We have a volunteer pilot with a complete spinal cord injury who wants to stand, walk, climb stairs and sit down again. We're a small university team and we'll build one powered leg exoskeleton for him this year, in our own lab and with local shops. He weighs 80 kg. He measures 410 mm from hip to knee and 395 from knee to ankle, his ankle is 105 above the floor in size 42 shoes, and he stands with his feet 240 apart. His own corset has to buckle to the machine. He balances on two forearm crutches, which must adjust over at least 90 mm, and he picks the next movement himself from one of them.

Every joint below is powered. Hips and knees need 150 N m at peak and 120 degrees a second. Ankles, and the hips' sideways motion, need 140 N m at peak, the ankles at 57 degrees a second. Travel: hip 95 degrees forward and 15 back, knee 105, toes 20 down and 8 up, legs 12 sideways each way. Keep it under 40 kg with the crutches, no wider than 700 mm at the hips when he stands, and leave 380 mm clear for his hips. It runs half an hour on a 48 V battery at an average of 600 W.

He can't feel his legs or seat, so nothing hard may press there. Two helpers get him in and out without tools and always walk beside him, or he hangs in a harness. One press must cut the motors. It's used indoors and dry. This is a premium one-off: spend where it saves weight or keeps him safe, but there's no money for production tooling.

# The design

I size everything for the heaviest case the brief allows: 80 kg of pilot and 40 kg of machine, which is 1,180 N on one foot. I double that for a heavy step. The structure runs outside the leg while the sole sits under the body, so this force always bends the frame sideways. That matters more here than the joint torques do.

**Two kinds of joint**

The knee bends through more than 100 degrees and the ankle through about 30, so one drive doesn't suit both. A ball screw on a 75 mm lever is light. Over 120 degrees, though, its lever falls to 75 × cos 60 = 37.5 mm at each end. There 150 N m would ask for 4.0 kN, and the small screws I want are good for 2.4. Hips and knees therefore get a rotary drive on the joint's axis: a size 25 strain wave gear at 100 to 1 and a frameless motor of 85 x 13. The gear is good for 67 N m rated and 157 at repeated peaks. With 75 % efficiency, 150 N m asks for 150 / 75 = 2.0 N m at the motor. Its continuous rating is 1.4, so that's a short overload. At 2,400 rpm the joint turns at 144 degrees a second.

The same drive at the ankle would work, but its gear, motor and main bearing weigh 1.22 kg. The motor, screw and thrust bearings of a screw drive weigh about 0.30 kg, and the hip has to swing that mass at every step. So ankles and abduction get a 10 x 2 ball screw, turned directly by a 50 x 14 motor. The ankle's lever is 75 mm. With the toes 25 degrees down it has shrunk to 66, so 140 N m needs 2.1 kN and 2,120 × 0.002 / (2π × 0.9) = 0.75 N m. The abduction lever is 70 mm, 67 at the ends of travel, and needs about the same. Continuously the motor gives 0.42 N m, or 83 N m at the abduction joint. I estimate 102 N m there when he stands on one leg without crutches. For two fifths of a stride that warms the motor like 102 × √0.4 = 65, so it should last.

All four rotary drives are alike. The housing has a stop pin hole for each side of the body, so one set of turned pieces serves left and right. A crossed roller bearing of 70 x 100 x 13 takes the bending by itself, so each link is held from one side and the pilot's side stays flat. A heavy step tips the hip's with 2,360 × 0.122 = 288 N m, which with the weight makes 9.1 kN of its 27.7.

**The foot stands inside the bones**

The abduction axes lie behind the pelvis, 80 mm either side of the middle. A forked arm runs out from each and a milled eye brings the hip drive forward beside him. The sole's centre is 108 mm inside the eye's tail, so a heavy step twists the tail with 2,360 × 0.108 = 255 N m. The tail is 50 x 20. Its weakest place is the rebate for the arm, where 12 mm remain: about 125 MPa in shear. Step and hip drive also bend it with 2,360 × 0.158 + 150 = 523 N m, or 105 MPa. Combined, that's about 240 against a yield of about 500.

When he stands on one leg, about 1,000 N hangs on its hip axis, 175 mm in front of the abduction pivot. With that hip's rotary drive at its peak, 1,000 × 0.175 + 150 = 325 N m tips the pivot. In a plain fork, the two needle bearings would stand only 31 mm apart and take 10.5 kN each from that alone. I add a 16 mm hub in front, which spreads them to 47 mm. Then 325 / 0.047 = 6.9 kN falls on each. I estimate 8.4 with weight and rod force added, of 19.6 kN static. A heavy step at the same moment would raise that to about 13.

At the ankle the sole is 72 mm inside the joint. A heavy step gives 170 N m over bearings 33 mm apart, or 5.2 kN each. Half of weight and rod force brings that to about 7.4, of 10.5 kN. It's the tightest of the needle bearings.

The thigh bone is 52 x 26. A pocketed channel would be easy to mill, but floor friction acts 109 mm beside this bone and twists it, and an open section is poor at that. Two long bores of 19 mm remove 42 % of the section and leave it closed.

The footplate must be thin under the foot, so it's 10 mm titanium. Where it turns into the ear under the ankle bracket, the heavy step bends it to 131 MPa and 140 N m of ankle torque twists it to about 80. Together that's about 190 MPa, against a yield of 275. The corner in front of the ear is blended with R20 and has no window near it. The heavy step alone puts about 6.1 kN on each of the three M6 screws, and the ankle torque adds about 2.2 to an outer one. Whether a countersunk head allows enough preload to keep the joint closed under 8.3 kN has to be worked out before release.

**What touches a man who can't feel**

The torso shell has an opening over the sacrum and two strap slots in each wing for his corset. It's bonded to a saddle, so no screw head reaches his back. The thigh cuffs carry felt, and their inner wing springs open. The shin cuff has a liner whose foam covers the rivets, and comes off forwards with one thumb screw once its calf strap is open. But the shell's tails beside the sacrum are bare ABS, and the thigh cuffs' rims reach past their felt. Both need padding, which isn't in the model yet.

**Making one of each**

For a single set, moulds and castings would cost more than the pieces. The frame is 7075, milled or turned from stock. Dowel pairs are reamed in one set-up, because those joints must not creep. Pivot pins are case hardened and ground, as the needles run on them. Covers, cuffs, backpack and crutch heads are sintered PA12, which needs no draft. The long covers lie diagonally in the powder. The backpack's side walls stand 184 mm from the middle: at 182 the rocking abduction motors would clear them by under 1 mm, and a sintered wall can warp by as much. Here over 2 mm remain, even at the end stops. The torso shell is formed from ABS over one model of his back. Sheet pieces and the footplates are laser cut.

**Power, cables and stopping**

The 48 V, 8 Ah battery sits in the backpack's lid and holds 384 Wh; half an hour at 600 W takes 300. One loom runs down each leg, past four servo drives placed near their motors. It hangs in a slack loop at the hip. At the knee it rolls in a bight of about 19 mm radius inside the cover, so its length stays constant as the knee bends. One crutch has a display and two buttons at the grip, with which he picks the movement. A radio link takes his choice to the computer in the backpack, so no cable ties the crutch to him.

The stop button opens the contactor. A chopper then loads the motors, which slows the legs as they fold. I fit no brakes: eight would add weight, and a leg locked in mid-step is a hazard too. The price is that nothing holds him up without power. That's too high a price on a stair, so before release the four hip and knee drives need brakes that close whenever the motors lose power, and that the helpers can release by hand. To hold 150 N m, each needs 150 / 100 = 1.5 N m on the motor's shaft. How it fits behind the motor with the encoder, how the helpers reach its release, and how the covers and the knee's loom make room still have to be worked out; the model has no brakes yet. What a lock in mid-step does, with ankles and abduction left free, has to be tried in the harness.

**Assembly and service**

Each drive is built aside, then bolted or pinned in. The order is pelvis frame, abduction drives, arms, hip drives, thighs, knee drives, shanks, ankle drives, feet, then leg wiring, leg covers, cuffs, and last the torso shell and backpack. The stop circuit is tested before any motor runs. A taped cap hides each eye's screws, and the electronics tray lifts out with the power board on it.

**Check**

- Pilot of 80 kg: to be tested with a proof load; the sums above leave a margin but don't cover every piece. The other pieces, the foot's screws and fatigue come first.
- His leg lengths and ankle height: met, 410, 395 and 105 mm. Feet: 238 apart.
- Mass under 40 kg: estimated at 34 with crutches but without the brakes, to be weighed with them.
- Width at the hips: met without the brakes, 634 mm of 700 standing; they may add up to 33 on each side.
- Room for his hips: met within the travel, 434 mm between the hip drives standing and 384 with both legs 15 degrees out, but missed at the end stops, with 376 of 380. Stops and limits must come in by 2 degrees, which leaves 13 of travel.
- Travel: met. Hip 110 and 20, knee 120, toes 25 down and 10 up, sideways 15 each way, with stops 2 degrees beyond; asked were 95 and 15, 105, 20 and 8, and 12. Past about 8 degrees inward, one leg has to pass in front of the other.
- Peak torques: gears and screws allow them; the motors' short overloads are to be tested.
- Speeds: hips and knees rated at 120 degrees a second, ankles at 57; to be tested under load.
- Half an hour at 600 W on 48 V: met on capacity, 384 Wh against 300.
- Crutches: met. The one with the radio box has five settings over 102 mm, against 90 asked, the plain one ten.
- No hard pressure: missed until shell and rims are padded, then to be tested with him. In and out without tools: to be tested with him and his helpers.
- One press cuts the motors: provided for, to be tested.
- Stairs: missed, as without brakes nothing holds him there when the power goes.
- Picking the movement from a crutch: provided for, to be tested.
- His own corset: four slots of 54 mm take its straps; the fit is to be tested.
- Indoor, dry use: met; the gears are sealed against dust, the backpack isn't against water.
- Production tooling: none beyond forms for the shell and the felt, and simple drilling jigs. Total cost: not costed. Ready this year: not shown, as delivery times still have to be asked.

The weak spots are the missing brakes and cuffs that fit only this pilot.

design.py (build123d, millimetres) builds the pieces and their assembly, and ends with product, the parts list, where each made piece names the folder of its shop programs. Its other words: bodies: what moves as one, the first standing still; joins: how the copies of a body hold; joints: a tree, each at 0 in the pose drawn; flexible: thin and springy; loops: pins that close a linkage; couples: gears, screws, belts and cables; cables: drawn only; order: each copy with the way it comes from, and how far; show: about six seconds of the product at work; beside: lies by the product; carries: the load of its use; yearly: how many are made in a year; spec: the ratings, loads, sizes and flows of such a product; drives: what moves each axis; tools: tool points with their payload; balances: it walks, flies, swims or balances; tolerances: datums, sizes and fits that matter, by piece. Part 1 of 4:

FILE: design.py
"""Project MARCH IVc lower limb exoskeleton with its two crutches.

Four like strain wave drives flex hips and knees; four ball screw drives work hip abduction and ankles through levers.
Leg pieces are built about their joint: X down the limb, Y to the back, Z outward from the joint's inner face.
Pelvis pieces are built midway between the abduction pivots, as seen from behind: X to the right, Y up, Z to the back.
Handed pieces are built for the left side; side=-1 mirrors them.
"""
import math
from functools import cache

from build123d import *


# ---- Skeleton
HIP_X, HIP_Z, KNEE_X, ANKLE_X = 217, 910, 171, 191  # inner faces of hip and knee, middle of the ankle
THIGH, SHANK = 410, 395
KNEE_Z = HIP_Z - THIGH
ANKLE_Z = KNEE_Z - SHANK
KNEE_IN = HIP_X - KNEE_X
PIVOT_X, PIVOT_Y, PIVOT_Z = 80, 175, 900  # abduction axis
ABDUCTION, HIP_FORWARD, HIP_BACK, KNEE_BEND, TOES_UP, TOES_DOWN = 15, 110, 20, 120, 10, 25
OVERRUN = 2  # degrees from a software limit to its end stop
PLAY = 0.04  # comes off each spigot
SQUEEZE = 0.06  # interference of a press fit
TIGHT = {6: 5.98, 8: 7.98}  # dowel reamers, for m6 pins that must stay put
SLIP = {6: 6.03, 8: 8.03}  # dowel reamers, for the eye that slides on over a pair of them
DOWEL_POSITION = 0.04  # position zone of each hole of such a pair
CLAMP_GAP = 0.15  # left open under a flange, so that its screws clamp the bearing
LEAD_IN = 0.5

# ---- Screws
PITCH = {2.5: 0.45, 3: 0.5, 4: 0.7, 5: 0.8, 6: 1, 8: 1.25}
CLEAR = {2.5: 2.9, 3: 3.4, 4: 4.5, 5: 5.5, 6: 6.6, 8: 9}

# ---- Rotary drive: stations along its axis, then diameters and bolt circles
RING_D, GEAR_D, CAN_D = 136, 108, 90
CAP_SEAT, SCREW_SEAT, EYE_T = 3, 5, 12
EYE_HEAD_ROOM = 12.5  # each of an eye's screws is sunk by itself, so that the web between them stays whole
HIP_BLEND, HIP_ROOT_R, KNEE_ROOT_R = 30, 40, 3  # an eye's disc runs into its neck without a notch
ROLLER_Z, BONE_Z, BONE_TOP = 17, 30, 40
SHOULDER_Z, WEB_Z, CUP_Z, SPLINE_Z, SHIELD_Z = 33, 41, 26, 47.8, 55
CAN_Z, CAN_FLANGE, FRONT_BEARING_Z, STACK_Z, REAR_BEARING_Z, CAN_FLOOR, CAN_END = 63.5, 68.5, 70, 72, 86, 92.5, 96
SHAFT_START, SHAFT_END, KEY_Z = 48, 90.5, 55
ROLLER_BORE, ROLLER_OD = 70, 100  # crossed roller bearing 70 x 100 x 13
SPLINE_D, SPLINE_W, CUP_D, CUP_BOSS_D, CUP_BOSS_T, CUP_BORE, WAVE_L, WAVE_BORE = 85, 10, 63, 40, 5.3, 20, 15.2, 11  # strain wave cup set 25
BIG_MOTOR = dict(od=85, stack=13, ends=5.5, gap_d=63, bore=51, rim=2.2)  # frameless motor 85 x 13
SHAFT_D, COLLAR_D, PILOT_D, CAP_D = 15, 18, 40, 112
STOP_R, STOP_D, STOP_ANGLE = 59, 8, 270  # the pin stands in front, so that its track stays clear of the knee eye's neck and the hip eye's tail
ENCODER_D, ENCODER_SCREWS = 40, [(0, -16.5), (0, 16.5)]
CODE_RING_BORE, CODE_RING_OD = 68, 80
MOTOR_MAGNET, PIVOT_MAGNET, MAGNET_H, HOLDER_H = (6, 11), (4, 14), 3, 6  # diameters of an encoder's magnet and of the holder that keeps it clear of steel
HEAD_LEAD_Z, PHASE_LEAD_Z, HEAD_LEAD_HOLE, PHASE_LEAD_HOLE, BEARING_SHIM_T = 36.5, 88.5, 5, 6.5, 0.5


def polar(r, angle):
    return r * math.cos(math.radians(angle)), r * math.sin(math.radians(angle))


def bolt_circle(d, count, start=0):
    return [polar(d / 2, start + k * 360 / count) for k in range(count)]


BONE_SCREWS, RING_SCREWS = bolt_circle(122, 8, 22.5), bolt_circle(114, 8, 11)
SPLINE_SCREWS, CUP_SCREWS, CAN_SCREWS = bolt_circle(75, 12), bolt_circle(30, 8), bolt_circle(99, 6, 30)
EYE_SCREWS, EYE_DOWELS, FLANGE_SCREWS = bolt_circle(56, 8, 22.5), bolt_circle(56, 2), bolt_circle(56, 2, 90)
STOP_HOLES = [polar(STOP_R, side * STOP_ANGLE) for side in (1, -1)]  # for the left leg and for the right
HEAD_SCREWS = [polar(40.5, -15), polar(40.5, 15)]

# ---- Linear drive: heights from the trunnions
NOSE_Z, BUSH_Z, MOTOR_Z, THRUST_Z, HUB_Z, SMALL_STACK_Z, LOCK_NUT_Z, SCREW_END, MOTOR_END = -46, -42, 44, 47, 63, 70, 84, 90, 97
SENSOR_Z, MOTOR_CAP_END, MOTOR_CAP_SCREW_Z = 95, 104, 93
ROD_D, TUBE_D, TRUNNION_COLLAR_D, TRUNNION_FLATS, MOTOR_D, THRUST_OD = 20, 36, 46, 42, 54, 24
SMALL_MOTOR = dict(od=50, stack=14, ends=4, gap_d=35, bore=26, rim=1.6)  # frameless motor 50 x 14
SCREW_D, SCREW_LEAD, SCREW_THREAD, JOURNAL_D = 10, 2, 82, 8
NUT_D, NUT_L, NUT_NOSE_D, NUT_NOSE_L = 19.5, 20, 17, 8  # ball nut with an M17 x 1 nose
HIP_LEVER, HIP_REACH, HIP_ROD = 70, 158, 149  # lever; eye to trunnions; eye to the rod's top
ANKLE_LEVER, ANKLE_REACH, ANKLE_ROD = 75, 171, 162
TUBE_SCREWS = bolt_circle(30, 4, 45)
YOKE_DEPTH, YOKE_GAP, YOKE_W, YOKE_H, YOKE_BOLT = 50, 44.2, 60, 56, 20
PIN_D, PIN_BUSH_D, TRUNNION_PIN_L, EYE_PIN_L, PULL_THREAD = 8, 10, 18, 32, (4, 8)
RUNNING_PIN_D, RUNNING_PIN_SEAT = PIN_D - 0.03, PIN_D - 0.06  # ground to run in the wrapped bushes; the reamer of its press seat

# ---- Lever pivots: X toward the rod's eye, Y down, Z along the pin toward its encoder
FORK, FORK_GAP, TONGUE, TONGUE_R = 35, 15, 14, 20
PIVOT_D, PIVOT_NOSE_D, ANKLE_SEAT_D, PIVOT_BORE = 22, 20, 24, 12
NEEDLE_SIZES = {"HK2210": (PIVOT_D, 28, 10), "HK2216": (PIVOT_D, 28, 16), "HK2016": (PIVOT_NOSE_D, 26, 16)}  # ankle; hip, back and front
PIVOT_SEAT, NOSE_SEAT = (NEEDLE_SIZES[size][1] - 0.04 for size in ("HK2216", "HK2016"))  # R7 for a drawn cup in aluminium
TONGUE_SEAT, ANKLE_SEAT, LIP, LIP_ROOM = PIVOT_D - SQUEEZE, ANKLE_SEAT_D - SQUEEZE, 1.4, 0.4  # each pin is pressed home against a lip at the far end of its seat
HIP_HUB, HUB_D = 16, 37  # the hub in front spreads the hip's bearings to 47: one leg's stance puts 4.9 kN on each, and 8.4 with both hip drives at their peak
ANKLE_HUB, ANKLE_BOSS = 4, (46, 36)  # a hub on each side makes the ankle's seat 19 long: the foot's 80 N m press its edges with 53 MPa, less than the fit does
WASHER_D, WASHER_T, WASHER_SEAT = 32, 1, 0.6
WEB_X, WEB_D = 50, 13
PIVOT_COVER_D, SENSOR_CAP_D, SENSOR_CAP_SCREWS = 34, 31, [(-19, 0), (19, 0)]
ARM_H, ARM_L, ARM_SLOT = 50, 145, 104
HIP_STOPS = [polar(32, -31.5), polar(32, 31.5)]
ANKLE_LEVER_SCREWS, ANKLE_STOPS = [(WEB_X, 0), (-29.5, 1.5), (-29.5, 12.5)], [(32.5, -13)]
ARM_BOLTS, ARM_DOWELS = [(y, z) for y in (-15, 15) for z in (-8, 8)], [(0, -9), (0, 9)]
ARM_SERVO, SERVO_PLATE_T, LOOM_EXIT, ARM_SEAM_X = (128, 4), 4, -10, 165
SERVO_PLATE_SCREWS, ARM_COVER_SCREWS = [(114, -18), (114, 0), (114, 18)], [(104, -40), (174, -40), (174, 26)]
UPRIGHT_FRONT, UPRIGHT_BACK, UPRIGHT_T, FOOT_BOLTS = -36, 18, 14, (-27, -9, 9)
EAR_BLEND, HEEL_WINDOW = 20, -15  # the footplate is solid and widely rounded where the forefoot's load turns into the upright's ear

# ---- Bones
THIGH_W, THIGH_IN, THIGH_OUT, THIGH_END = 52, -2, 24, 318
THIGH_BORE_D, THIGH_BORE_Y, THIGH_BORE_L = 19, 13.5, 185  # two long bores leave a closed section, which bears the twist of the offset foot
SHANK_W, SHANK_IN, SHANK_OUT = 50, 13, 34
BONE_STEP, BONE_STEP_END = 70, 100
THIGH_TOP = 45  # the thigh's ring is thicker than the shank's, as the whole body hangs beside it in one leg's stance
SHANK_TOP, SHANK_TOP_END, BONE_HEAD_ROOM = 43, 82, 10  # the shank's ring and neck; its screws are sunk to pass under the knee's loom clip
KNEE_LUG_IN, KNEE_LUG_END, KNEE_NECK = 24, 148, 84
KNEE_BOLTS, KNEE_DOWELS = [(x, y) for x in (272, 308) for y in (-16, 16)], [(272, 0), (308, 0)]
THIGH_SERVOS, SHANK_SERVOS = (168,), (150, 252)
THIGH_PILLARS, SHANK_PILLARS, THIGH_SCREW_SEAT = (108, 212), (88, 315), -19
CUFF_X, CUFF_BRACKET_L, CUFF_PITCH, CUFF_SCREW_Z, CUFF_FLANGE, CUFF_FOOT = 212, 90, 30, -35, (-32, -24), -11
HATCH, HATCH_Z, HATCH_T = (80, 122, -22, 18), -21, 1
SERVO_L, SERVO_W, SERVO_H, SERVO_SCREW, SERVO_BASE = 70, 50, 15, 31, 3
ARM_CLIP, THIGH_CLIPS, SHANK_CLIP, CLIP_REACH, CLIP_H, CLIP_T = (70, 28), [(86, 0), (226, 0)], (76, 5), 11, 5.2, 2.4  # loom clips: their screws; screw to cable; cable height; tab
LOOM, KNEE_LOOM, KNEE_CLIP = 8, 6.5, (-78, 7)  # the loom above and below the hip's servo drive; its clip on the knee eye's neck
GUIDE_R, GUIDE_Z, GUIDE_FROM, GUIDE_TO, GUIDE_WALL = 49.6, 88.5, 80, 205, 1.2  # the loom's fixed run round the knee's motor can

# ---- Leg covers. Rows: x, half width at the seam to front and back, half width of the outer face to front and back, z of inner face, seam and outer face
COVER_R, WALL, STRIP = 75, 2.5, 6
DOME = [(-74.6, 8, 3, 56), (-72, 21, 7, 72), (-66, 36, 12, 86), (-57, 49, 19, 95), (-45, 60, 28, 99.5), (-25, 71, 39, 100), (0, 75, 43, 100), (24, 71, 40, 100)]
THIGH_ROWS = [(x, w, w, v, v, -18, 37, top) for x, w, v, top in DOME] + [
    (48, 62, 61, 33, 34, -18, 37, 98), (75, 55, 54, 28, 30, -19, 36, 89), (100, 51, 51, 26, 29, -20, 36, 80), (124, 49, 49, 25, 28, -21, 35, 71),
    (164, 49, 47, 25, 28, -23, 29, 60), (210, 49, 45, 25, 28, -25, 23, 54), (255, 49, 44, 25, 28, -27, 19, 49), (304, 49, 44, 25, 28, -29, 15, 45),
    (319, 46, 43, 24, 27, -29, 14, 43), (328, 38, 40, 20, 23, -27, 14, 36)]
SHANK_ROWS = [(x, w, w, v, v, 9, 37, top) for x, w, v, top in DOME] + [
    (46, 62, 59, 31, 33, 9, 37, 99), (68, 52, 42, 24, 27, 9, 36, 90), (88, 49, 40, 23, 26, 9, 36, 84), (140, 48, 40, 22, 26, 9, 35, 78),
    (220, 46, 40, 21, 26, 9, 34, 70), (290, 43, 38, 20, 25, 9, 32, 63), (346, 40, 35, 19, 24, 9, 31, 57), (355, 38, 32, 17, 22, 9, 31, 53)]
OPEN_FROM, OPEN_TO_Z = 222, 62  # the covers are open over each joint, for the loom and the knee eye's neck
INLAY, INLAY_Y, INLAY_Z, BACK_SEAM_X, GROOVE = (38, 14), -4, 99, 88, 0.8  # the bright plate on the hip's dome; the seam across the back of the thigh
SLANT = Rot(0, 40, 0)  # the long covers lie across the powder bed's diagonal

# ---- Cuffs. Thigh rows: height above the floor, middle x, half width, half depth to front and back
THIGH_CUFF_ROWS = [(540, 120, 49, 72, 55), (600, 120, 50, 74, 59), (660, 119, 53, 76, 66), (720, 114, 61, 82, 75), (760, 108, 67, 90, 83), (800, 101, 75, 100, 92)]
THIGH_CUFF_EDGE, CUFF_WALL, PAD = -54, 3, 3
BAND_IN, BAND_BACK, BAND_END, BAND_R, BAND_H, BAND_T, BAND_TIP_T = 176, 76, 96, 62, 40, 8, 6  # the band behind the thigh: its inner face beside and behind the cuff
BAND_FOOT, BAND_SCREW_X, BAND_SCREW_Z, BAND_SCREW_SEAT = (14, 18, 72), 106, 9, 72
SHIN_X, SHIN_Y, SHIN_Z, SHIN_R, SHIN_H, SHIN_WALL, SHIN_PAD, SHIN_WRAP = 105, 4, 377, 66, 106, 5, 6, 78
STRAP_W, STRAP_T, STRAP_BACK, STRAP_CORNER, STRAP_GAP = 45, 2, 50, 44, 24
POST_Y, POST_D, POST_L, POST_SCREW, SADDLE_BOLT = -79, 22, 88, 26, 16
LOOP_Y, LOOP_T, LOOP_L, LOOP_H, LOOP_WEB, BAR_H = -93, 15, 108, 46, 5, 24
TANG_IN, TANG_OUT, TANG_R, TANG_PLAY = 200, 220, 4.5, 0.05  # the tang lies in a closed pocket, whose walls take the 130 N m of the knee's peak torque
SOCKET_IN, SOCKET_OUT, SOCKET_FRONT, SOCKET_BACK, SOCKET_H, SOCKET_BOLT, SOCKET_BOLT_X = 184, 227, -85, -51, 54, 19, 191
RELEASE_AT, RELEASE_L = (210, -70), 50

# ---- Foot. Upper's rows: y, x from and to, top
SOLE = [(116, -216), (151, -201), (171, -158), (171, -105), (160, -45), (156, 10), (149, 55), (118, 74), (88, 55), (82, 15), (87, -35), (71, -100), (67, -152), (82, -198)]
SOLE_H, PLATE_Z, PLATE_T = 24, 8, 10
FOOTBED_T = SOLE_H - PLATE_Z - PLATE_T
UPPER_ROWS = [(-212, 106, 126, 29), (-207, 94, 139, 36), (-195, 83, 152, 42), (-174, 74, 164, 47), (-144, 71, 169, 55), (-110, 72, 169, 71), (-80, 79, 164, 90),
              (-52, 87, 159, 106), (-20, 88, 155, 106), (15, 85, 153, 104), (45, 88, 149, 106), (60, 97, 140, 105), (69, 109, 127, 90)]
LACE_FROM, LACE_STEP, LACE_COUNT, LACE_HALF, SHOE_X = -140, 14, 7, 21, 119

# ---- Pelvis
BACKPLATE_TOP, FOOT_T, FOOT_HALF = 244, 12, 50
CROSS_BOLTS = [(x, y) for x in (-38, 38) for y in (-13, 13)]
SHELL_POSTS, POST_FRONT = [(x, y) for x in (-72, 72) for y in (112, 228)], -45
SHELL_ROWS = [(-40, 131), (80, 133), (180, 142), (250, 159), (327, 171), (405, 172), (480, 172)]  # height, inner half width
SHELL_FRONT, SHELL_BACK, SHELL_FULLNESS, SHELL_DRAFT, SHELL_WALL = -225, -57, 3.8, 0.06, 4.7
SHELL_TOP = [(0, 390), (48, 393), (78, 404), (104, 422), (128, 440), (150, 464)]
SHELL_TAIL = [(152, 168), (124, 138), (109, 112), (97, 78), (86, 42), (71, 7), (52, -14), (35, -20), (23, -4), (29, 24), (39, 54), (26, 84)]
SHELL_WING = [(436, -70), (450, -104), (457, -140), (456, -168), (440, -190), (408, -201), (376, -187), (334, -170), (282, -180), (246, -202), (208, -209), (184, -190), (174, -162), (161, -132), (136, -100)]
STRAP_SLOTS = [(410, -176), (220, -180)]
CASE_HALF, CASE_BOTTOM, CASE_CHIN, CASE_FLANK, CASE_SHOULDER, CASE_CROWN, CASE_CORNER = 184, -28, 88, 116, 279, 298, 30  # the abduction motors rock out to 179.2 at their end stops
CASE_BACK, LID_BACK = 60, 106
HANDLE_Y, HANDLE_L, HANDLE_H = 266, 134, 20
LID_SCREWS = [(x, y) for x in (1 - CASE_HALF, CASE_HALF - 1) for y in (143, 222)]
LID_SLOT, LID_HEAD_SLOT, LID_SCREW_SEAT = (5.5, CLEAR[4]), (8.5, 8), CASE_BACK + 4  # the slots take up 1.5 between the sintered widths of lid and case
TRAY_SCREWS = [(x, y) for x in (-90, 90) for y in (124, 192)]
BOARD_W, BOARD_H, BOARD_Y, BOARD_Z, BOARD_T = 210, 158, 103, 26, 1.6
BOARD_SCREWS = [(x, y) for x in (-98, 0, 98) for y in (-48, 72)]
BOARD_BOTTOM, PLUG_Z, OUTLET_X = BOARD_Y - BOARD_H / 2, 31, (14, 37, 60, 83)  # the outlets of one leg, along the board's lower edge
PLUG_X = {"lamp": -86, "battery": -64, "coil": -14, "contactor": 17, "link": 47, "stop": 66, "converter": 83}  # along its upper edge
FUSE_AT = (PLUG_X["battery"] + 8, 48.75)
UNIT_Y, SWITCH_X, FAN_X, CONTACTOR_X, JUNCTION_X, CONVERTER_X = 224, -86, -38, 6, 47, 90
TRAY_Z, TRAY_TOP, UNIT_SCREWS, FAN_SCREWS = 14, 17, [(0, -21), (0, 21)], [(-16, -16), (16, 16)]
COMPUTER_Y, COMPUTER_SCREWS = 150, [(x, y) for x in (-47, 47) for y in (-47, 47)]
BATTERY, BATTERY_Y, STOP_BUTTON_Y, LAMP_AT = (216, 110, 44), 128, 224, (-136, 50)  # battery and stop button
CHARGE_AT, CHARGE_D = (112, 212), 16  # charging socket in the lid

# ---- Crutches. Cuff rows: height, back of the middle line, half chord, sag, thickness
CRUTCH_AT = {-1: (481, -43), 1: (697, -134)}
UPPER_TUBE, LOWER_TUBE = (30, 1.5, 404, 1084), (26, 2, 14, 745)  # diameter, wall, from, to; the upper one runs on past the grip
CRUTCH_HOLE_Z, CRUTCH_HOLE_STEP, CRUTCH_HOLES, CRUTCH_HOLE_D, SNAP_D = 704, 25.5, 10, 8.3, 8
HEAD_Z, GRIP_Z, GRIP_L, SLEEVE_D, GRIP_BOSS_D, CUFF_SCOOP = 965, 1063, 108, 34, 40, 10
ARM_CUFF_ROWS = [(1066, 2, 3, 0.6, 27), (1105, 12, 4, 1.2, 24), (1142, 24, 8, 3, 18), (1166, 32, 19, 8, 13), (1184, 38, 36, 24, 11), (1202, 43, 43, 44, 11), (1244, 52, 44, 46, 10), (1288, 61, 44, 45, 9)]
PANEL_BOX, PANEL_Y, PANEL_Z = (42, 70, 54), -176, 1008
RADIO_BOX, RADIO_Y, RADIO_Z = (50, 42, 90), -40, 820
HOOK_W, HOOK_L, CELL = 8, 10, (30, 8, 42)


# ======== Features that many pieces share. They work on the part that is being built.
UP, DOWN = (0, 0, 1), (0, 0, -1)
LOW = (Align.CENTER, Align.CENTER, Align.MIN)
CUT = Mode.SUBTRACT
ALONG_X, ALONG_Y = Plane.YZ, Plane.ZX  # points on these are (y, z) and (z, x)


def posts(points, d, z0, z1, mode=Mode.ADD, on=Plane.XY):
    with Locations(*[on.location * Pos(x, y, min(z0, z1)) for x, y in points]):
        Cylinder(d / 2, abs(z1 - z0), align=LOW, mode=mode)


def holes(points, d, z0, z1, on=Plane.XY):
    posts(points, d, z0, z1, CUT, on)


def tapped(points, d, z0, z1, on=Plane.XY):
    """Blind threads from the face z0 to z1; the core hole runs three pitches further."""
    holes(points, d, z0, z1, on)
    holes(points, round(d - PITCH[d], 2), z1, z1 + math.copysign(3 * PITCH[d], z1 - z0), on)


def sunk(points, mouth, hole, z, way, on=Plane.XY):
    """90 degree countersinks or lead-ins in the face z, which looks up (way 1) or down (-1)."""
    with Locations(*[on.location * Pos(x, y, z) * Rot(90 + 90 * way, 0, 0) for x, y in points]):
        Cone(mouth / 2, hole / 2, (mouth - hole) / 2, align=LOW, mode=CUT)


def block(x0, x1, y0, y1, z0, z1, r=0, mode=Mode.ADD, on=Plane.XY):
    slab(outline([(x0, y0, r), (x1, y0, r), (x1, y1, r), (x0, y1, r)]), z0, z1, mode, on)


def slab(sketch, z0, z1, mode=Mode.ADD, on=Plane.XY):
    extrude(on.location * Pos(0, 0, min(z0, z1)) * sketch, abs(z1 - z0), dir=on.z_dir, mode=mode)


def nearest(sketch, x, y):
    return sketch.vertices().sort_by_distance((x, y, 0))[0]


def outline(corners):
    """A polygon; a third number rounds that corner."""
    with BuildSketch() as sketch:
        with BuildLine():
            Polyline(*[c[:2] for c in corners], close=True)
        make_face()
        for x, y, *r in corners:
            if r and r[0]:
                fillet(nearest(sketch, x, y), r[0])
    return sketch.sketch


def both_sides(half):
    """The corners of an outline that is symmetric about the Y axis."""
    return half + [(-x, *rest) for x, *rest in reversed(half) if x]


def turned(profile, mode=Mode.ADD):
    """Revolves a closed row of (diameter, z) about Z."""
    revolve(Plane.XZ * outline([(d / 2, *rest) for d, *rest in profile]), Axis.Z, mode=mode)


def sector(r0, r1, start, end):
    with BuildSketch() as sketch:
        with BuildLine():
            for r in (r0, r1):
                CenterArc((0, 0), r, start, end - start)
            for angle in (start, end):
                Line(polar(r0, angle), polar(r1, angle))
        make_face()
    return sketch.sketch


def slot(length, width, at=(0, 0), angle=0):
    with BuildSketch() as sketch:
        with Locations(at):
            SlotOverall(length, width, rotation=angle)
    return sketch.sketch


def handed(part, side, about=Plane.XZ, lying=Location()):
    """The left piece as it is, or mirrored for the right side."""
    with BuildPart() as piece:
        add(lying * (part if side > 0 else mirror(part, about, mode=Mode.PRIVATE)))
    return piece.part


def ring(bore, outside, z0, z1):
    with BuildPart() as piece:
        posts([(0, 0)], outside, z0, z1)
        holes([(0, 0)], bore, z0, z1)
    return piece.part


def even(rows, count):
    """Rows at even steps, on curves that pass through the given ones and never overshoot them."""
    steps = [math.hypot(b[0] - a[0], max(abs(v - u) for u, v in zip(a[1:], b[1:]))) for a, b in zip(rows, rows[1:])]
    rates = [[(v - u) / h for u, v in zip(a, b)] for a, b, h in zip(rows, rows[1:], steps)]
    slopes = [rates[0], *([2 * p * q / (p + q) if p * q > 0 else 0 for p, q in zip(a, b)] for a, b in zip(rates, rates[1:])), rates[-1]]
    out = []
    for i in range(count):
        s, k = i * sum(steps) / (count - 1), 0
        while k < len(steps) - 1 and s > steps[k]:
            s, k = s - steps[k], k + 1
        t, h = s / steps[k], steps[k]
        out.append([(1 + 2 * t) * (1 - t) ** 2 * a + t * (1 - t) ** 2 * h * p + t * t * (3 - 2 * t) * b + t * t * (t - 1) * h * q
                    for a, b, p, q in zip(rows[k], rows[k + 1], slopes[k], slopes[k + 1])])
    return out


# ======== Leg covers: an outer and an inner shell, lined up by a seam strip whose tongue reaches into both
def cover_rows(limb, inset=0):
    """The limb's rows, set in from the skin by inset."""
    rows, shrink = THIGH_ROWS if limb == "thigh" else SHANK_ROWS, 1 - inset / COVER_R
    out = []
    for x, front, back, face_front, face_back, inner, seam, outer in even(rows, 34):
        if x < 0:
            x, front, back = x * shrink, front * shrink, back * shrink
        else:
            x, front, back = x * (1 - inset / rows[-1][0]), front - inset, back - inset
        out.append((x, front, back, face_front * shrink, face_back * shrink, inner + inset, seam, outer - inset))
    return out


@cache
def cover_body(limb, way, inset=0):
    """The solid of the outer (way 1) or inner (-1) half; with inset, the room in it."""
    wires = []
    for x, front, back, face_front, face_back, inner, seam, outer in cover_rows(limb, inset):
        rim = seam + way * (1 if inset else STRIP / 2 + 0.1)
        top, rise, turn = (outer, 0.55, 0.5) if way > 0 else (inner, 0.97, 0.95)
        if way < 0:
            face_front, face_back = 0.7 * front, 0.7 * back
        flanks = [Edge.make_bezier((x, w, rim), (x, w, rim + rise * (top - rim)), (x, v + turn * (w - v), top), (x, v, top)) for w, v in ((-front, -face_front), (back, face_back))]
        wires.append(Wire([flanks[0], Edge.make_line(flanks[0] @ 1, flanks[1] @ 1), flanks[1], Edge.make_line(flanks[1] @ 0, flanks[0] @ 0)]))
    return Solid.make_loft(wires)


def seam_body(limb, inset, height):
    return Solid.make_loft([Wire.make_polygon([(x, -front, seam - height / 2), (x, back, seam - height / 2), (x, back, seam + height / 2), (x, -front, seam + height / 2)])
                            for x, front, back, _, _, _, seam, _ in cover_rows(limb, inset)])


def open_over_joint(limb, further=0):
    slab(sector(56, 100, 105 if limb == "thigh" else 31, OPEN_FROM + further), -30, OPEN_TO_Z, CUT)


def bone_top(limb, x):
    ring, beam = (THIGH_TOP, THIGH_OUT) if limb == "thigh" else (BONE_TOP, SHANK_OUT)
    return ring if x < BONE_STEP_END else beam


def cover_pillars(limb, way, foot, d):
    with BuildPart() as pillars:
        for x in THIGH_PILLARS if limb == "thigh" else SHANK_PILLARS:
            posts([(x, 0)], d, foot(x), cover_face(limb, x, way) - way * WALL * 0.65)
    return pillars.part


def cover_face(limb, x, way):
    """z of the outer or inner face at x."""
    a, b = next((a, b) for a, b in zip(cover_rows(limb), cover_rows(limb)[1:]) if b[0] >= x)
    column = 7 if way > 0 else 5
    return a[column] + (b[column] - a[column]) * (x - a[0]) / (b[0] - a[0])


def inlay_outline(grown=0, y=0):
    with BuildSketch() as sketch:
        with Locations((0, y)):
            RectangleRounded(INLAY[0] + 2 * grown, INLAY[1] + 2 * grown, 3 + grown)
    return sketch.sketch


def make_dome_plate():
    with BuildPart() as plate:
        slab(inlay_outline(), 0, 1)
    return plate.part


def back_seam(way):
    with BuildPart() as seam:
        block(BACK_SEAM_X - GROOVE, BACK_SEAM_X + GROOVE, 30, COVER_R, -30, 100)
        add(cover_body("thigh", way, GROOVE), mode=CUT)
    return seam.part


@cache
def outer_cover(limb):
    with BuildPart() as cover:
        add(cover_body(limb, 1))
        add(cover_body(limb, 1, WALL), mode=CUT)
        open_over_joint(limb, 5.1)
        add(cover_pillars(limb, 1, lambda x: bone_top(limb, x), 10))
        for x in THIGH_PILLARS if limb == "thigh" else SHANK_PILLARS:
            holes([(x, 0)], 5, bone_top(limb, x), bone_top(limb, x) + 10)  # M4 inserts
        if limb == "thigh":
            slab(inlay_outline(0.3, INLAY_Y), INLAY_Z, INLAY_Z + 3, CUT)
            add(back_seam(1), mode=CUT)
    return cover.part


@cache
def seam_strip(limb):
    with BuildPart() as strip:
        add(seam_body(limb, -0.4, STRIP))
        add(seam_body(limb, WALL + 0.8, STRIP + 4))
        add(seam_body(limb, WALL + 2.4, STRIP + 8), mode=CUT)
        revolve(Rot(0, 0, OPEN_FROM - 1) * (Plane.XZ * outline([(71, 38), (75.2, 38), (75, 50), (73.8, OPEN_TO_Z - 0.1), (70, OPEN_TO_Z - 0.1)])), Axis.Z, 6)
        open_over_joint(limb)
        if limb == "shank":
            shank_windows()
    return strip.part


def shank_windows():
    """Ways out for the bone's tongue, the yoke's neck and the shin socket's neck."""
    yoke, socket = SHANK - ANKLE_REACH, KNEE_Z - SHIN_Z
    block(340, 360, -TONGUE_R - 1, TONGUE_R + 5.5, SHANK_IN - 0.8, SHANK_IN + TONGUE + 1.2, mode=CUT)
    block(yoke - YOKE_H / 2 - 1, yoke + YOKE_H / 2 + 1, 20, 50, SHANK_IN - 0.8, 31.4, mode=CUT)
    block(socket - SOCKET_H / 2 - 1, socket + SOCKET_H / 2 + 1, -60, -30, SOCKET_IN - KNEE_X - 0.8, 33.2, mode=CUT)


@cache
def inner_cover(limb):
    thigh = limb == "thigh"
    foot = THIGH_IN if thigh else SHANK_IN
    with BuildPart() as cover:
        add(cover_body(limb, -1))
        add(cover_body(limb, -1, WALL), mode=CUT)
        add(cover_pillars(limb, -1, lambda x: foot, 13))
        if thigh:
            block(*HATCH, HATCH_Z, HATCH_Z + 2.8, 3)
            add(back_seam(-1), mode=CUT)
        spots = [(x, 0) for x in (THIGH_PILLARS if thigh else SHANK_PILLARS)]
        holes(spots, CLEAR[4], -40, foot)
        holes(spots[thigh:], 8.6, -40, THIGH_SCREW_SEAT if thigh else foot - 2)
        holes([(0, 0)], RING_D + 4, -40, 40)
        if thigh:
            block(-90, 62, -90, 90, -40, 40, mode=CUT)
            block(THIGH - KNEE_NECK - 1, 340, -THIGH_W / 2 - 1, THIGH_W / 2 + 1, -40, 20, mode=CUT)  # knee eye
            block(320, 340, 0, 37, -6, 20, mode=CUT)  # loom
            block(CUFF_X - CUFF_BRACKET_L / 2 - 1, CUFF_X + CUFF_BRACKET_L / 2 + 1, CUFF_FLANGE[0] - 1, CUFF_FLANGE[1] + 1, -40, -10, mode=CUT)  # cuff bracket
        else:
            open_over_joint(limb)
            shank_windows()
            block(120, 146, 30, 50, 15, 26, mode=CUT)  # leads of the ankle drive
    return cover.part


def make_outer_cover(limb, side):
    return handed(outer_cover(limb), side, lying=SLANT)


def make_inner_cover(limb, side):
    return handed(inner_cover(limb), side, lying=SLANT)


def make_seam_strip(limb, side):
    return handed(seam_strip(limb), side, lying=SLANT)


# ======== Torso shell and backpack
@cache
def torso(grown=0):
    """The pilot's back, over which the shell is formed, grown all over by so much."""
    rows, wires = even(SHELL_ROWS, 14), []
    for k, (y, half) in enumerate(rows):
        below, above = rows[max(k - 1, 0)], rows[min(k + 1, len(rows) - 1)]
        flare, depth, n, points = (above[1] - below[1]) / (above[0] - below[0]), SHELL_BACK - SHELL_FRONT, SHELL_FULLNESS, []
        for angle in range(0, 181, 10):
            c, s = polar(1, angle)
            r = (abs(c) ** n + abs(s) ** n) ** (-1 / n)
            u, v = r * c, abs(r * s)
            normal = Vector(math.copysign(abs(u) ** (n - 1), u) / half, 0, v ** (n - 1) / depth).normalized()
            points.append(Vector(half * u * (1 - SHELL_DRAFT * v), y, SHELL_FRONT + depth * v) + normal * grown * math.hypot(1, flare * u * normal.X))
        wires.append(Wire([Edge.make_spline(points, parameters=list(range(len(points)))), Edge.make_line(points[-1], points[0])]))
    return Solid.make_loft(wires)


def shell_from_behind():
    """The trim line of neck, tail and sacrum keyhole."""
    with BuildSketch() as sketch:
        with BuildLine():
            Spline(*[(-x, y) for x, y in SHELL_TOP[:0:-1]], *SHELL_TOP)
            for side in (1, -1):
                Polyline(*[(side * x, y) for x, y in (SHELL_TOP[-1], (190, SHELL_TOP[-1][1]), (190, SHELL_TAIL[0][1]), SHELL_TAIL[0])])
                Spline(*[(side * x, y) for x, y in SHELL_TAIL])
            Line(SHELL_TAIL[-1], (-SHELL_TAIL[-1][0], SHELL_TAIL[-1][1]))
        make_face()
        fillet([nearest(sketch, side * SHELL_TAIL[-1][0], SHELL_TAIL[-1][1]) for side in (1, -1)], 8.5)
    return sketch.sketch


def shell_from_side():
    """The trim line of the wings, with their strap slots."""
    with BuildSketch() as sketch:
        with BuildLine():
            Spline(*SHELL_WING)
            Polyline(SHELL_WING[-1], (-30, SHELL_WING[-1][1]), (-30, -40), (SHELL_WING[0][0], -40), SHELL_WING[0])
        make_face()
        fillet([nearest(sketch, *SHELL_WING[end]) for end in (0, -1)], 10)
        with Locations(*STRAP_SLOTS):
            SlotOverall(54, 9, mode=CUT)
    return sketch.sketch


def make_torso_shell():
    with BuildPart() as shell:
        add(torso(SHELL_WALL))
        block(-200, 200, -50, 500, SHELL_FRONT - 5, SHELL_FRONT + 5, mode=CUT)
        slab(shell_from_behind(), SHELL_FRONT, 0, Mode.INTERSECT)
        add(torso(), mode=CUT)
        slab(shell_from_side(), -200, 200, Mode.INTERSECT, ALONG_X)
    return shell.part


def case_outline(inset=0):
    half, corner = CASE_HALF - inset, max(CASE_CORNER - inset, 22)
    chin, flank, shoulder = (CASE_CHIN - 0.55 * inset, CASE_BOTTOM + inset), (half, CASE_FLANK + 0.3 * inset), (half, CASE_SHOULDER - 0.82 * inset)
    with BuildSketch() as sketch:
        with BuildLine():
            Polyline(*both_sides([shoulder, flank, chin]))
            ThreePointArc(shoulder, (0, CASE_CROWN - inset), (-half, shoulder[1]))
        make_face()
        for (x, y), r in ((chin, 8), (flank, corner), (shoulder, corner)):
            fillet([nearest(sketch, x, y), nearest(sketch, -x, y)], r)
    return sketch.sketch


def handle(grown, z0, z1, mode=Mode.ADD):
    block(-HANDLE_L / 2 - grown, HANDLE_L / 2 + grown, HANDLE_Y - HANDLE_H / 2 - grown, HANDLE_Y + HANDLE_H / 2 + grown, z0, z1, 5 + grown, mode)


LAMP_Y = CASE_CROWN - 10


def make_backpack_case():
    with BuildPart() as case:
        slab(case_outline(), POST_FRONT, CASE_BACK)
        fillet(case.edges().group_by(Axis.Z)[0], 6)
        slab(case_outline(WALL), POST_FRONT + 3, CASE_BACK, CUT)
        handle(WALL, POST_FRONT, -10)
        handle(0, POST_FRONT, 0, CUT)
        holes(SHELL_POSTS, 12.4, POST_FRONT, 0)
        for side in (1, -1):  # the hip arms and their rods swing out through the slanted walls
            block(side * 60, side * 190, -40, 100, -26, CASE_BACK, mode=CUT)
            block(side * 60, side * 190, -40, 34, POST_FRONT + 3, CASE_BACK, mode=CUT)
        posts(LID_SCREWS, 11, CASE_BACK - 14, CASE_BACK)
        holes(LID_SCREWS, 5, CASE_BACK - 10, CASE_BACK)
        lamp = [LAMP_AT[::-1]]
        posts(lamp, 16, LAMP_Y - 5, LAMP_Y + 1, on=ALONG_Y)
        holes(lamp, 8.2, LAMP_Y - 6, LAMP_Y + 2, ALONG_Y)
    return case.part


def make_backpack_lid():
    rows = [(CASE_BACK, 0), (CASE_BACK + 14, 3), (CASE_BACK + 32, 13), (LID_BACK, 32)]  # depth, inset
    floor, (length, height, _) = LID_BACK - 3, BATTERY
    with BuildPart() as lid:
        loft([Pos(0, 0, z) * case_outline(inset) for z, inset in rows])
        loft([Pos(0, 0, z - 3 * (inset / 32)) * case_outline(inset + 3 - inset / 16) for z, inset in rows], mode=CUT)
        block(-length / 2 - 3, length / 2 + 3, BATTERY_Y - height / 2 - 3, BATTERY_Y + height / 2 + 3, floor - 16, floor + 1, 4)  # battery bay
        block(-length / 2 - 0.5, length / 2 + 0.5, BATTERY_Y - height / 2 - 0.5, BATTERY_Y + height / 2 + 0.5, floor - 16, floor, 2, CUT)
        posts(BATTERY_SCREWS, 11, BATTERY_Z, floor + 1)
        holes(BATTERY_SCREWS, 5, BATTERY_Z, BATTERY_Z + 10)
        handle(0, CASE_BACK + 20, LID_BACK, CUT)
        posts(LID_SCREWS, 11, CASE_BACK, CASE_BACK + 8)
        for screw in LID_SCREWS:
            slab(slot(*LID_SLOT, screw), CASE_BACK, LID_BACK, CUT)
            slab(slot(*LID_HEAD_SLOT, screw), LID_SCREW_SEAT, LID_BACK, CUT)
        holes([(SWITCH_X, UNIT_Y)], 24, CASE_BACK, LID_BACK)
        holes([(JUNCTION_X, STOP_BUTTON_Y)], 16.2, CASE_BACK, LID_BACK)  # 16 mm panel hole
        holes([CHARGE_AT], CHARGE_D + 0.2, CASE_BACK, LID_BACK)  # GX16 panel hole
        for k in range(-2, 3):  # vents behind the fan and under the battery
            slab(slot(34, 4, (FAN_X + 8 * k, UNIT_Y), 90), CASE_BACK, LID_BACK, CUT)
            slab(slot(30, 4, (16 * k, 32), 90), CASE_BACK, LID_BACK, CUT)
    return lid.part


BATTERY_Z = LID_BACK - 3 - BATTERY[2]
BATTERY_SCREWS = [(0, BATTERY_Y + way * (BATTERY[1] / 2 + 11)) for way in (-1, 1)]


def arm_cover_outline(inset=0):
    return outline([(40 + 1.8 * inset, 36 - inset, 4), (184 - inset, 36 - inset, 8 - inset), (184 - inset, -50 + inset, 12 - inset), (90 + 0.6 * inset, -50 + inset, 8 - inset)])


@cache
def arm_cover():
    face, back = FORK / 2 + SERVO_PLATE_T, FORK / 2 + 30
    with BuildPart() as cover:
        slab(arm_cover_outline(), face, back)
        fillet(cover.edges().group_by(Axis.Z)[-1], 3.5)
        slab(arm_cover_outline(WALL), face, back - WALL, CUT)
        slab(outline([(HIP_LEVER + 4, -54), (HIP_LEVER + 4, -26, 3), (HIP_LEVER + 18, -26, 3), (HIP_LEVER + 30, -54)]), back - 1.2, back, CUT)  # scoop under the push rod
        block(ARM_SEAM_X - GROOVE, ARM_SEAM_X + GROOVE, -60, 60, back - GROOVE, back, mode=CUT)  # seam beside the corner
        block(30, 86, -30, 28, face, back - 5, mode=CUT)  # cables in
        block(178, 190, LOOM_EXIT - 5, LOOM_EXIT + 5, face, face + 13, mode=CUT)  # loom out
        posts(ARM_COVER_SCREWS, 10, face, back - 1)
        holes(ARM_COVER_SCREWS, CLEAR[3], face, back)
        holes(ARM_COVER_SCREWS, 6.6, face + 3, back)
    return cover.part


def make_arm_cover(side):
    return handed(arm_cover(), side)


# ======== Cuffs: built upright, the thigh's at its height above the floor, the shin's about its own middle
@cache
def thigh_form(inset=0):
    """The pilot's thigh with the cuff on it, less inset."""
    wires = []
    for z, x, half, front, back in even(THIGH_CUFF_ROWS, 8):
        points = [(x + (half - inset) * c, ((back if s > 0 else front) - inset) * s, z) for c, s in bolt_circle(2, 16, 270)]
        wires.append(Wire([Edge.make_spline(points, periodic=True, parameters=list(range(17)))]))
    return Solid.make_loft(wires)


def thigh_cuff_outline():
    """From the side: the rim is cut away behind the knee and under the seat."""
    edge = THIGH_CUFF_EDGE
    with BuildSketch() as sketch:
        with BuildLine():
            Spline((edge, 548), (0, 550), (40, 562), (100, 590))
            Spline((edge, 792), (0, 785), (50, 772), (100, 762))
            Line((edge, 548), (edge, 792))
            Line((100, 590), (100, 762))
        make_face()
        fillet(sketch.vertices().group_by(Axis.X)[0], 14)
    return sketch.sketch


CUFF_Z = HIP_Z - CUFF_X
CUFF_SCREWS = [(CUFF_PITCH * k, HIP_X + CUFF_SCREW_Z) for k in (-1, 0, 1)]
BAND_SCREWS = [(way * BAND_SCREW_Z, BAND_SCREW_X) for way in (-1, 1)]
PAD_BOX = (THIGH_CUFF_EDGE + 3, 574, 760)  # front edge, bottom, top


@cache
def thigh_cuff():
    # It wraps past its widest line and can't leave a forming tool, so it is sintered
    # It is cut to one pilot's wasted thigh, and its inner wing springs open to let the leg in
    screws = [(CUFF_Z + z, x) for z, x in BAND_SCREWS]
    with BuildPart() as cuff:
        add(thigh_form())
        seat = outline([(BAND_END, CUFF_FLANGE[1]), (BAND_IN, CUFF_FLANGE[1]), (BAND_IN, BAND_BACK, BAND_R), (BAND_END, BAND_BACK)])  # for the band
        slab(seat, CUFF_Z - BAND_H / 2, CUFF_Z + BAND_H / 2)
        slab(thigh_cuff_outline(), 0, 200, Mode.INTERSECT, ALONG_X)
        slab(outline([(762, 0), (768, 60), (790, 170), (795, 200), (820, 200), (820, 0)]), -70, 110, CUT, ALONG_Y)  # lower toward the groin
        add(thigh_form(CUFF_WALL), mode=CUT)
        holes(screws, CLEAR[4], 0, BAND_BACK, ALONG_Y)
        holes(screws, 8.6, 0, BAND_SCREW_SEAT, ALONG_Y)
    return cuff.part


def make_thigh_cuff(side):
    return handed(thigh_cuff(), side, Plane.YZ)


def make_thigh_pad(side):
    front, bottom, top = PAD_BOX
    with BuildPart() as pad:
        add(thigh_form(CUFF_WALL))
        block(0, 200, front, 120, bottom, top, mode=Mode.INTERSECT)
        add(thigh_form(CUFF_WALL + PAD), mode=CUT)
    return handed(pad.part, side, Plane.YZ)


RIVET_ANGLES, RIVET_Z = (270 - 33, 270 + 33), 36
RIVETS, LINER_T, DIMPLE_R, RIVET_GRIP = [(0, -RIVET_Z), (0, RIVET_Z)], 1.5, 63.5, 5
FACET_Y = POST_Y - SHIN_Y + POST_D / 2 - 2


def dimples(radial, d, height, mode=Mode.ADD):
    with Locations(*[radial.location * Pos(x, y, DIMPLE_R - height) for x, y in RIVETS]):
        Cone(d / 2 + height, d / 2, height, align=LOW, mode=mode)


def make_shin_cuff():
    with BuildPart() as cuff:
        slab(sector(SHIN_R - SHIN_WALL, SHIN_R, 270 - SHIN_WRAP, 270 + SHIN_WRAP), -SHIN_H / 2, SHIN_H / 2)
        block(-100, -14, -SHIN_H / 2, SHIN_H / 2, -80, 80, 10, Mode.INTERSECT, ALONG_X)
        for z in (-48, -44, -28, 28, 44, 48):  # fine grooves beside the strap
            slab(sector(SHIN_R - 0.7, SHIN_R + 1, 185, 355), z - 0.7, z + 0.7, CUT)
        slab(outline(both_sides([(14, FACET_Y), (25, -60.5), (20, -60), (0, -63)])), -SHIN_H / 2, SHIN_H / 2)
        block(-30, 30, -90, FACET_Y + 6, -BAR_H / 2 - 1.5, BAR_H / 2 + 1.5, mode=CUT)  # room for the saddle
        screws = [(z, 0) for z in (-POST_SCREW, POST_SCREW)]
        holes(screws, CLEAR[5], -90, -50, ALONG_Y)
        holes(screws, 10.5, FACET_Y + 8, -50, ALONG_Y)
        for angle in RIVET_ANGLES:
            radial = ALONG_X.rotated((0, 0, angle))
            holes(RIVETS, 4.2, 50, 70, radial)
            dimples(radial, 11.4, 6, CUT)
    return cuff.part


SHIN_PAD_WRAP, LINER_R = SHIN_WRAP - 6, SHIN_R - SHIN_WALL - LINER_T


def make_shin_liner():
    # It carries the foam; the rivets are set in its dimples, below its hard face
    with BuildPart() as liner:
        slab(sector(LINER_R - 1, LINER_R + LINER_T, 270 - SHIN_PAD_WRAP, 270 + SHIN_PAD_WRAP), -SHIN_H / 2, SHIN_H / 2)
        for angle in RIVET_ANGLES:
            radial = ALONG_X.rotated((0, 0, angle))
            dimples(radial, 11, 4.5)
            holes(RIVETS, 4.2, 50, 70, radial)
            holes(RIVETS, 8, 50, SHIN_R + 1 - RIVET_GRIP, radial)
        holes(CENTRE, 2 * LINER_R, -SHIN_H, SHIN_H)
    return liner.part


def make_shin_pad():
    with BuildPart() as pad:
        slab(sector(LINER_R - SHIN_PAD, LINER_R, 270 - SHIN_PAD_WRAP, 270 + SHIN_PAD_WRAP), -SHIN_H / 2, SHIN_H / 2)
    return pad.part


def make_shin_strap():
    r, back = SHIN_R + STRAP_T / 2, STRAP_BACK + STRAP_T / 2
    with BuildPart() as strap:
        with BuildSketch():
            with BuildLine():
                CenterArc((0, 0), r, 270 + STRAP_GAP, 90 - STRAP_GAP)
                FilletPolyline((r, 0), (r, back), (-r, back), (-r, 0), radius=STRAP_CORNER + STRAP_T / 2)
                CenterArc((0, 0), r, 180, 90 - STRAP_GAP)
            trace(line_width=STRAP_T)
        extrude(amount=STRAP_W / 2, both=True)
    return strap.part


# ======== Shoes: built on the floor, under the ankle axis
def sole_outline(inset=0):
    with BuildSketch() as sketch:
        with BuildLine():
            Spline(*[(SHOE_X + (x - SHOE_X) * (1 - inset / 45), -65 + (y + 65) * (1 - inset / 139)) for x, y in SOLE], periodic=True)
        make_face()
    return sketch.sketch


UPRIGHT_X = ANKLE_X - FORK / 2 + UPRIGHT_T / 2


def footplate_outline(grown=0):
    g, edge = grown, UPRIGHT_X + UPRIGHT_T / 2 + 2
    return outline([(92 - g, -175 - g, 20), (148 + g, -175 - g, 20), (160 + g, -120, 40), (150 + g, UPRIGHT_FRONT - 4 - g, EAR_BLEND), (edge + g, UPRIGHT_FRONT - 2 - g, 3),
                    (edge + g, UPRIGHT_BACK + 2 + g, 3), (144 + g, UPRIGHT_BACK + 4 + g, 8), (138 + g, 58 + g, 16), (96 - g, 58 + g, 16), (96 - g, -35, 60), (80 - g, -125, 40)])


def make_shoe_sole(side):
    with BuildPart() as sole:
        slab(sole_outline(), 0, SOLE_H)
        fillet(sole.edges().group_by(Axis.Z)[0], 3)
        slab(footplate_outline(0.4), PLATE_Z, SOLE_H, CUT)
    return handed(sole.part, side, Plane.YZ)


@cache
def shoe_last(inset=0):
    wires, base = [], SOLE_H - (1 if inset else 0)
    for y, x0, x1, top in even(UPPER_ROWS, 22):
        y, x0, x1, top = -65 + (y + 65) * (1 - inset / 135), x0 + inset, x1 - inset, top - inset
        x, half, high = (x0 + x1) / 2, (x1 - x0) / 2, top - base
        points = [(x + half * u, y, base + high * v) for u, v in ((-1, 0), (-0.95, 0.42), (-0.62, 0.86), (0, 1), (0.62, 0.86), (0.95, 0.42), (1, 0))]
        wires.append(Wire([Edge.make_spline(points, parameters=list(range(7))), Edge.make_line(points[-1], points[0])]))
    return Solid.make_loft(wires)


@cache
def shoe_upper():
    with BuildPart() as upper:
        add(shoe_last())
        add(shoe_last(3.5), mode=CUT)
        with BuildSketch(Plane.YZ):  # the collar dips under the ankle bone
            with BuildLine():
                Spline((-52, 112), (-42, 94), (-22, 78), (5, 75), (30, 88), (50, 100), (80, 102))
                Polyline((80, 102), (80, 130), (-52, 130), (-52, 112))
            make_face()
        extrude(amount=200, mode=CUT)
    return upper.part


def make_shoe_upper(side):
    return handed(shoe_upper(), side, Plane.YZ)


@cache
def shoe_lace():
    with BuildPart() as lace:
        with BuildSketch(Plane.XY.offset(SOLE_H + 10)):
            for k in range(LACE_COUNT):
                with Locations((SHOE_X + 2, LACE_FROM + k * LACE_STEP - 5 * bool(k))):
                    for angle in (-15, 15) if k else (0,):
                        Rectangle(2 * LACE_HALF, 5.5, rotation=angle)
        extrude(amount=100)
        add(shoe_last(-3), mode=Mode.INTERSECT)
        add(shoe_last(), mode=CUT)
    return lace.part


def make_shoe_lace(side):
    return handed(shoe_lace(), side, Plane.YZ)


# ======== Crutches: built upright on the floor
def crutch_tube(size, heights):
    d, wall, z0, z1 = size
    with BuildPart() as tube:
        add(ring(d - 2 * wall, d, z0, z1))
        holes([(z, 0) for z in heights], CRUTCH_HOLE_D, -d, 0, ALONG_Y)
    return tube.part


CRUTCH_HOLE_HEIGHTS = [CRUTCH_HOLE_Z + k * CRUTCH_HOLE_STEP for k in range(CRUTCH_HOLES)]
SNAP_Z, LOWER_HOLE_Z = (CRUTCH_HOLE_Z + k * (CRUTCH_HOLE_D - SNAP_D) for k in (0.5, 1))  # the upper tube rests on the button, the button on the lower tube
CHANNEL_Z = GRIP_Z - 3  # where the wire leaves the tube for the grip


def make_crutch_upper_tube():
    return crutch_tube(UPPER_TUBE, [*CRUTCH_HOLE_HEIGHTS, CHANNEL_Z])


def make_crutch_lower_tube():
    return crutch_tube(LOWER_TUBE, [LOWER_HOLE_Z])


def make_crutch_collar():
    d, _, z, _ = UPPER_TUBE
    with BuildPart() as collar:
        turned([(LOWER_TUBE[0] + 0.3, z - 4), (32, z - 4), (35, z - 1), (35, z + 19), (33, z + 21), (d + 0.2, z + 21), (d + 0.2, z), (LOWER_TUBE[0] + 0.3, z)])
    return collar.part


def make_crutch_tip():
    d, z = LOWER_TUBE[0] - 0.8, LOWER_TUBE[2]
    with BuildPart() as tip:
        turned([(0, 0), (48, 0, 4), (49, 17, 3), (38, 23), (33, 50, 2), (d, 50), (d, z), (0, z)])
    return tip.part


def make_snap_button():
    seat = math.sqrt((LOWER_TUBE[0] - 2 * LOWER_TUBE[1]) ** 2 - 10 ** 2) / 2 - 0.3
    with BuildPart() as clip:
        with BuildSketch(Plane.YZ):
            with BuildLine():
                FilletPolyline((-seat, 6), (-seat, -6), (-2.4, -42), (2.4, -42), (seat, -6), (seat, 6), radius=1.8)
            trace(line_width=0.6)
        extrude(amount=5, both=True)
        posts([(0, 0)], SNAP_D, -UPPER_TUBE[0] / 2 - 2.5, -seat, on=ALONG_Y)
        fillet(clip.edges().sort_by(Axis.Y)[0], 2)
    return clip.part

@cache
def crutch_head():
    """Sleeve, forearm cuff and the grip."""
    wires = []
    for z, back, half, sag, thick in even(ARM_CUFF_ROWS, 16):
        r = (half ** 2 + sag ** 2) / (2 * sag)
        angle = math.degrees(math.atan2(half, r - sag))
        spot = lambda radius, turn: Vector(*polar(radius, 90 + turn), z) + Vector(0, back - r, 0)
        inside, outside = max(r - thick / 2, 0.2 * r), r + thick / 2
        tips = [spot((inside + outside) / 2, way * angle) + Vector(*polar((outside - inside) / 2, 90 + way * (angle + 90))) for way in (1, -1)]
        wires.append(Wire([Edge.make_three_point_arc(spot(outside, -angle), spot(outside, 0), spot(outside, angle)), Edge.make_three_point_arc(spot(outside, angle), tips[0], spot(inside, angle)),
                           Edge.make_three_point_arc(spot(inside, angle), spot(inside, 0), spot(inside, -angle)), Edge.make_three_point_arc(spot(inside, -angle), tips[1], spot(outside, -angle))]))
    with BuildPart() as head:
        turned([(0, HEAD_Z), (SLEEVE_D, HEAD_Z), (SLEEVE_D + 2, GRIP_Z - 45, 100), (GRIP_BOSS_D, GRIP_Z - 22, 40), (GRIP_BOSS_D, GRIP_Z + 27, 12), (20, GRIP_Z + 40), (0, GRIP_Z + 40)])
        add(Solid.make_loft(wires))
        grip = outline([(0, 0), (19, 0), (19, -20), (15, -40, 30), (17, -70, 60), (16, 14 - GRIP_L), (20, 6 - GRIP_L), (20, -GRIP_L, 3), (0, -GRIP_L)])
        revolve(Pos(0, 0, GRIP_Z) * grip, Axis((0, 0, GRIP_Z), (0, 1, 0)))
        holes([(0, 0)], UPPER_TUBE[0] + 0.2, HEAD_Z, UPPER_TUBE[3])
        top, back = ARM_CUFF_ROWS[-1][:2]
        slab(outline([(back - 50, top + 1), (back + 10, top - CUFF_SCOOP), (back + 10, top + 1)]), -60, 60, CUT, ALONG_X)  # the rim dips behind the elbow
    return head.part


def make_crutch_head():
    return crutch_head()


def hook_pockets(size, y, rim, inward):
    half = size[0] / 2 - WALL + 0.9
    block(-half, half, y - HOOK_W / 2 - 0.5, y + HOOK_W / 2 + 0.5, rim + inward * (HOOK_L - 0.1), rim + inward * (HOOK_L + 3.5), mode=CUT)
    holes([(y, rim + inward * (HOOK_L + 1.5))], 2, -size[0] / 2, size[0] / 2, ALONG_X)


def small_box(size, y, z0, z1, inset=0, mode=Mode.ADD):
    block(-size[0] / 2 + inset, size[0] / 2 - inset, y - size[1] / 2 + inset, y + size[1] / 2 - inset, z0, z1, 4 - inset, mode)


PANEL_TOP, BUTTON_Z, BUTTONS, DISPLAY_Y = PANEL_Z + PANEL_BOX[2], GRIP_Z + 4, [(-9, -133), (9, -133)], PANEL_Y - 8


def make_input_head():
    with BuildPart() as head:
        add(crutch_head())
        small_box(PANEL_BOX, PANEL_Y, PANEL_Z, PANEL_TOP)
        slab(outline([(-145, PANEL_Z + 22), (-145, BUTTON_Z, 2), (-120, BUTTON_Z), (-100, GRIP_Z + 14), (-100, GRIP_Z - 18)]), -19, 19, on=ALONG_X)  # thumb rest
        small_box(PANEL_BOX, PANEL_Y, PANEL_Z, PANEL_TOP - WALL, WALL, CUT)
        block(-16, 16, -146, -124, PANEL_Z + 34, BUTTON_Z - WALL, mode=CUT)
        holes(BUTTONS, 7.2, BUTTON_Z - 5, BUTTON_Z + 5)
        block(-12, 12, DISPLAY_Y - 14, DISPLAY_Y + 14, PANEL_TOP - 5, PANEL_TOP, 1, CUT)
        holes([(CHANNEL_Z, 0)], 6, -126, 0, ALONG_Y)  # wire channel through grip and sleeve
        hook_pockets(PANEL_BOX, PANEL_Y, PANEL_Z, 1)
    return head.part


def box_lid(size, y):
    # Two lips place it and two hooks hold it; a pin through the box's wall frees each, and a nail in the notch lifts it
    side, end = size[0] / 2 - WALL - 0.2, size[1] / 2 - WALL - 0.2
    with BuildPart() as lid:
        small_box(size, y, 0, WALL)
        for way in (1, -1):
            hook = [(0, side - 1.2), (0, side), (-HOOK_L, side), (-HOOK_L, side + 0.8), (-HOOK_L - 0.6, side + 0.8), (-HOOK_L - 3, side - 0.2), (-HOOK_L - 3, side - 1.2)]
            slab(outline([(z, way * x) for z, x in hook]), y - HOOK_W / 2, y + HOOK_W / 2, on=ALONG_Y)
            block(-12, 12, y + way * (end - 1.5), y + way * end, -2, 0)
        block(size[0] / 2 - 2, size[0] / 2, y - 6, y + 6, 0, 1.2, mode=CUT)
    return lid.part


def make_input_lid():
    return box_lid(PANEL_BOX, PANEL_Y)


def make_radio_lid():
    with BuildPart() as lid:
        add(box_lid(RADIO_BOX, RADIO_Y))
        block(-12, 12, CELL_Y - CELL[1] / 2, CELL_Y + CELL[1] / 2, -2, 0)  # the cell stands on this pad
    return lid.part


RADIO_TOP, TUBE_STOP_Z, RADIO_WIRE_Z = RADIO_Z + RADIO_BOX[2], *CRUTCH_HOLE_HEIGHTS[6:8]
POWER_BUTTON_AT, JACK_AT = (3, RADIO_Y + 4), (RADIO_Y, RADIO_Z + 26)  # on the box's top; in its far side
CELL_Y, CELL_Z = RADIO_Y - RADIO_BOX[1] / 2 + WALL + CELL[1] / 2 + 0.2, RADIO_Z + 2


def make_radio_box():
    with BuildPart() as box:
        small_box(RADIO_BOX, RADIO_Y, RADIO_Z, RADIO_TOP)
        posts([(0, 0)], 38, RADIO_Z, RADIO_TOP)
        block(-15, 15, -22, 0, RADIO_Z, RADIO_TOP)
        holes([(0, 0)], UPPER_TUBE[0] + 0.2, RADIO_Z, RADIO_TOP)
        small_box(RADIO_BOX, RADIO_Y, RADIO_Z, RADIO_TOP - WALL, WALL, CUT)
        holes([(RADIO_WIRE_Z, 0)], CRUTCH_HOLE_D, -25, 0, ALONG_Y)
        holes([(TUBE_STOP_Z, 0)], PIN_D + 0.2, -25, 0, ALONG_Y)  # a pin keys the box to the tube, and stops the lower tube 25 short of the wire
        holes([POWER_BUTTON_AT], 7.2, RADIO_TOP - WALL, RADIO_TOP)
        holes([JACK_AT], 8.2, -RADIO_BOX[0], 0, ALONG_X)
        half, deep = CELL[0] / 2 + 0.2, CELL[1] / 2 + 0.2  # the cell's bay opens toward the lid below
        block(-half - 1.5, half + 1.5, CELL_Y - deep, CELL_Y + deep + 1.5, CELL_Z + 14, CELL_Z + CELL[2] + 1.7)
        block(-half, half, CELL_Y - deep, CELL_Y + deep, CELL_Z, CELL_Z + CELL[2] + 0.2, mode=CUT)
        hook_pockets(RADIO_BOX, RADIO_Y, RADIO_Z, 1)
    return box.part


# ======== Rotary drive: the housing rides on the lower link
C, GEAR_FACE = LEAD_IN, ROLLER_Z + CLAMP_GAP
GEAR_HOUSING = [(ROLLER_OD + 1, GEAR_FACE), (RING_D - 1, GEAR_FACE), (RING_D, GEAR_FACE + C), (RING_D, BONE_Z - C), (RING_D - 1, BONE_Z), (GEAR_D - 4 * PLAY, BONE_Z), (GEAR_D - 4 * PLAY, SHIELD_Z - C),
                (GEAR_D - 1, SHIELD_Z), (SPLINE_D + 1, SHIELD_Z), (SPLINE_D, SHIELD_Z - C), (SPLINE_D, SPLINE_Z), (CUP_D + 3, SPLINE_Z), (CUP_D + 3, WEB_Z), (92, WEB_Z), (92, BONE_Z),
                (ROLLER_OD, BONE_Z), (ROLLER_OD, GEAR_FACE + C)]
BEARING_RING = [(92, EYE_T + 1), (RING_D - 1, EYE_T + 1), (RING_D, EYE_T + 1 + C), (RING_D, ROLLER_Z), (92, ROLLER_Z)]
HUB_FACE, SHIM_Z = ROLLER_Z + 1, CUP_Z - 0.2
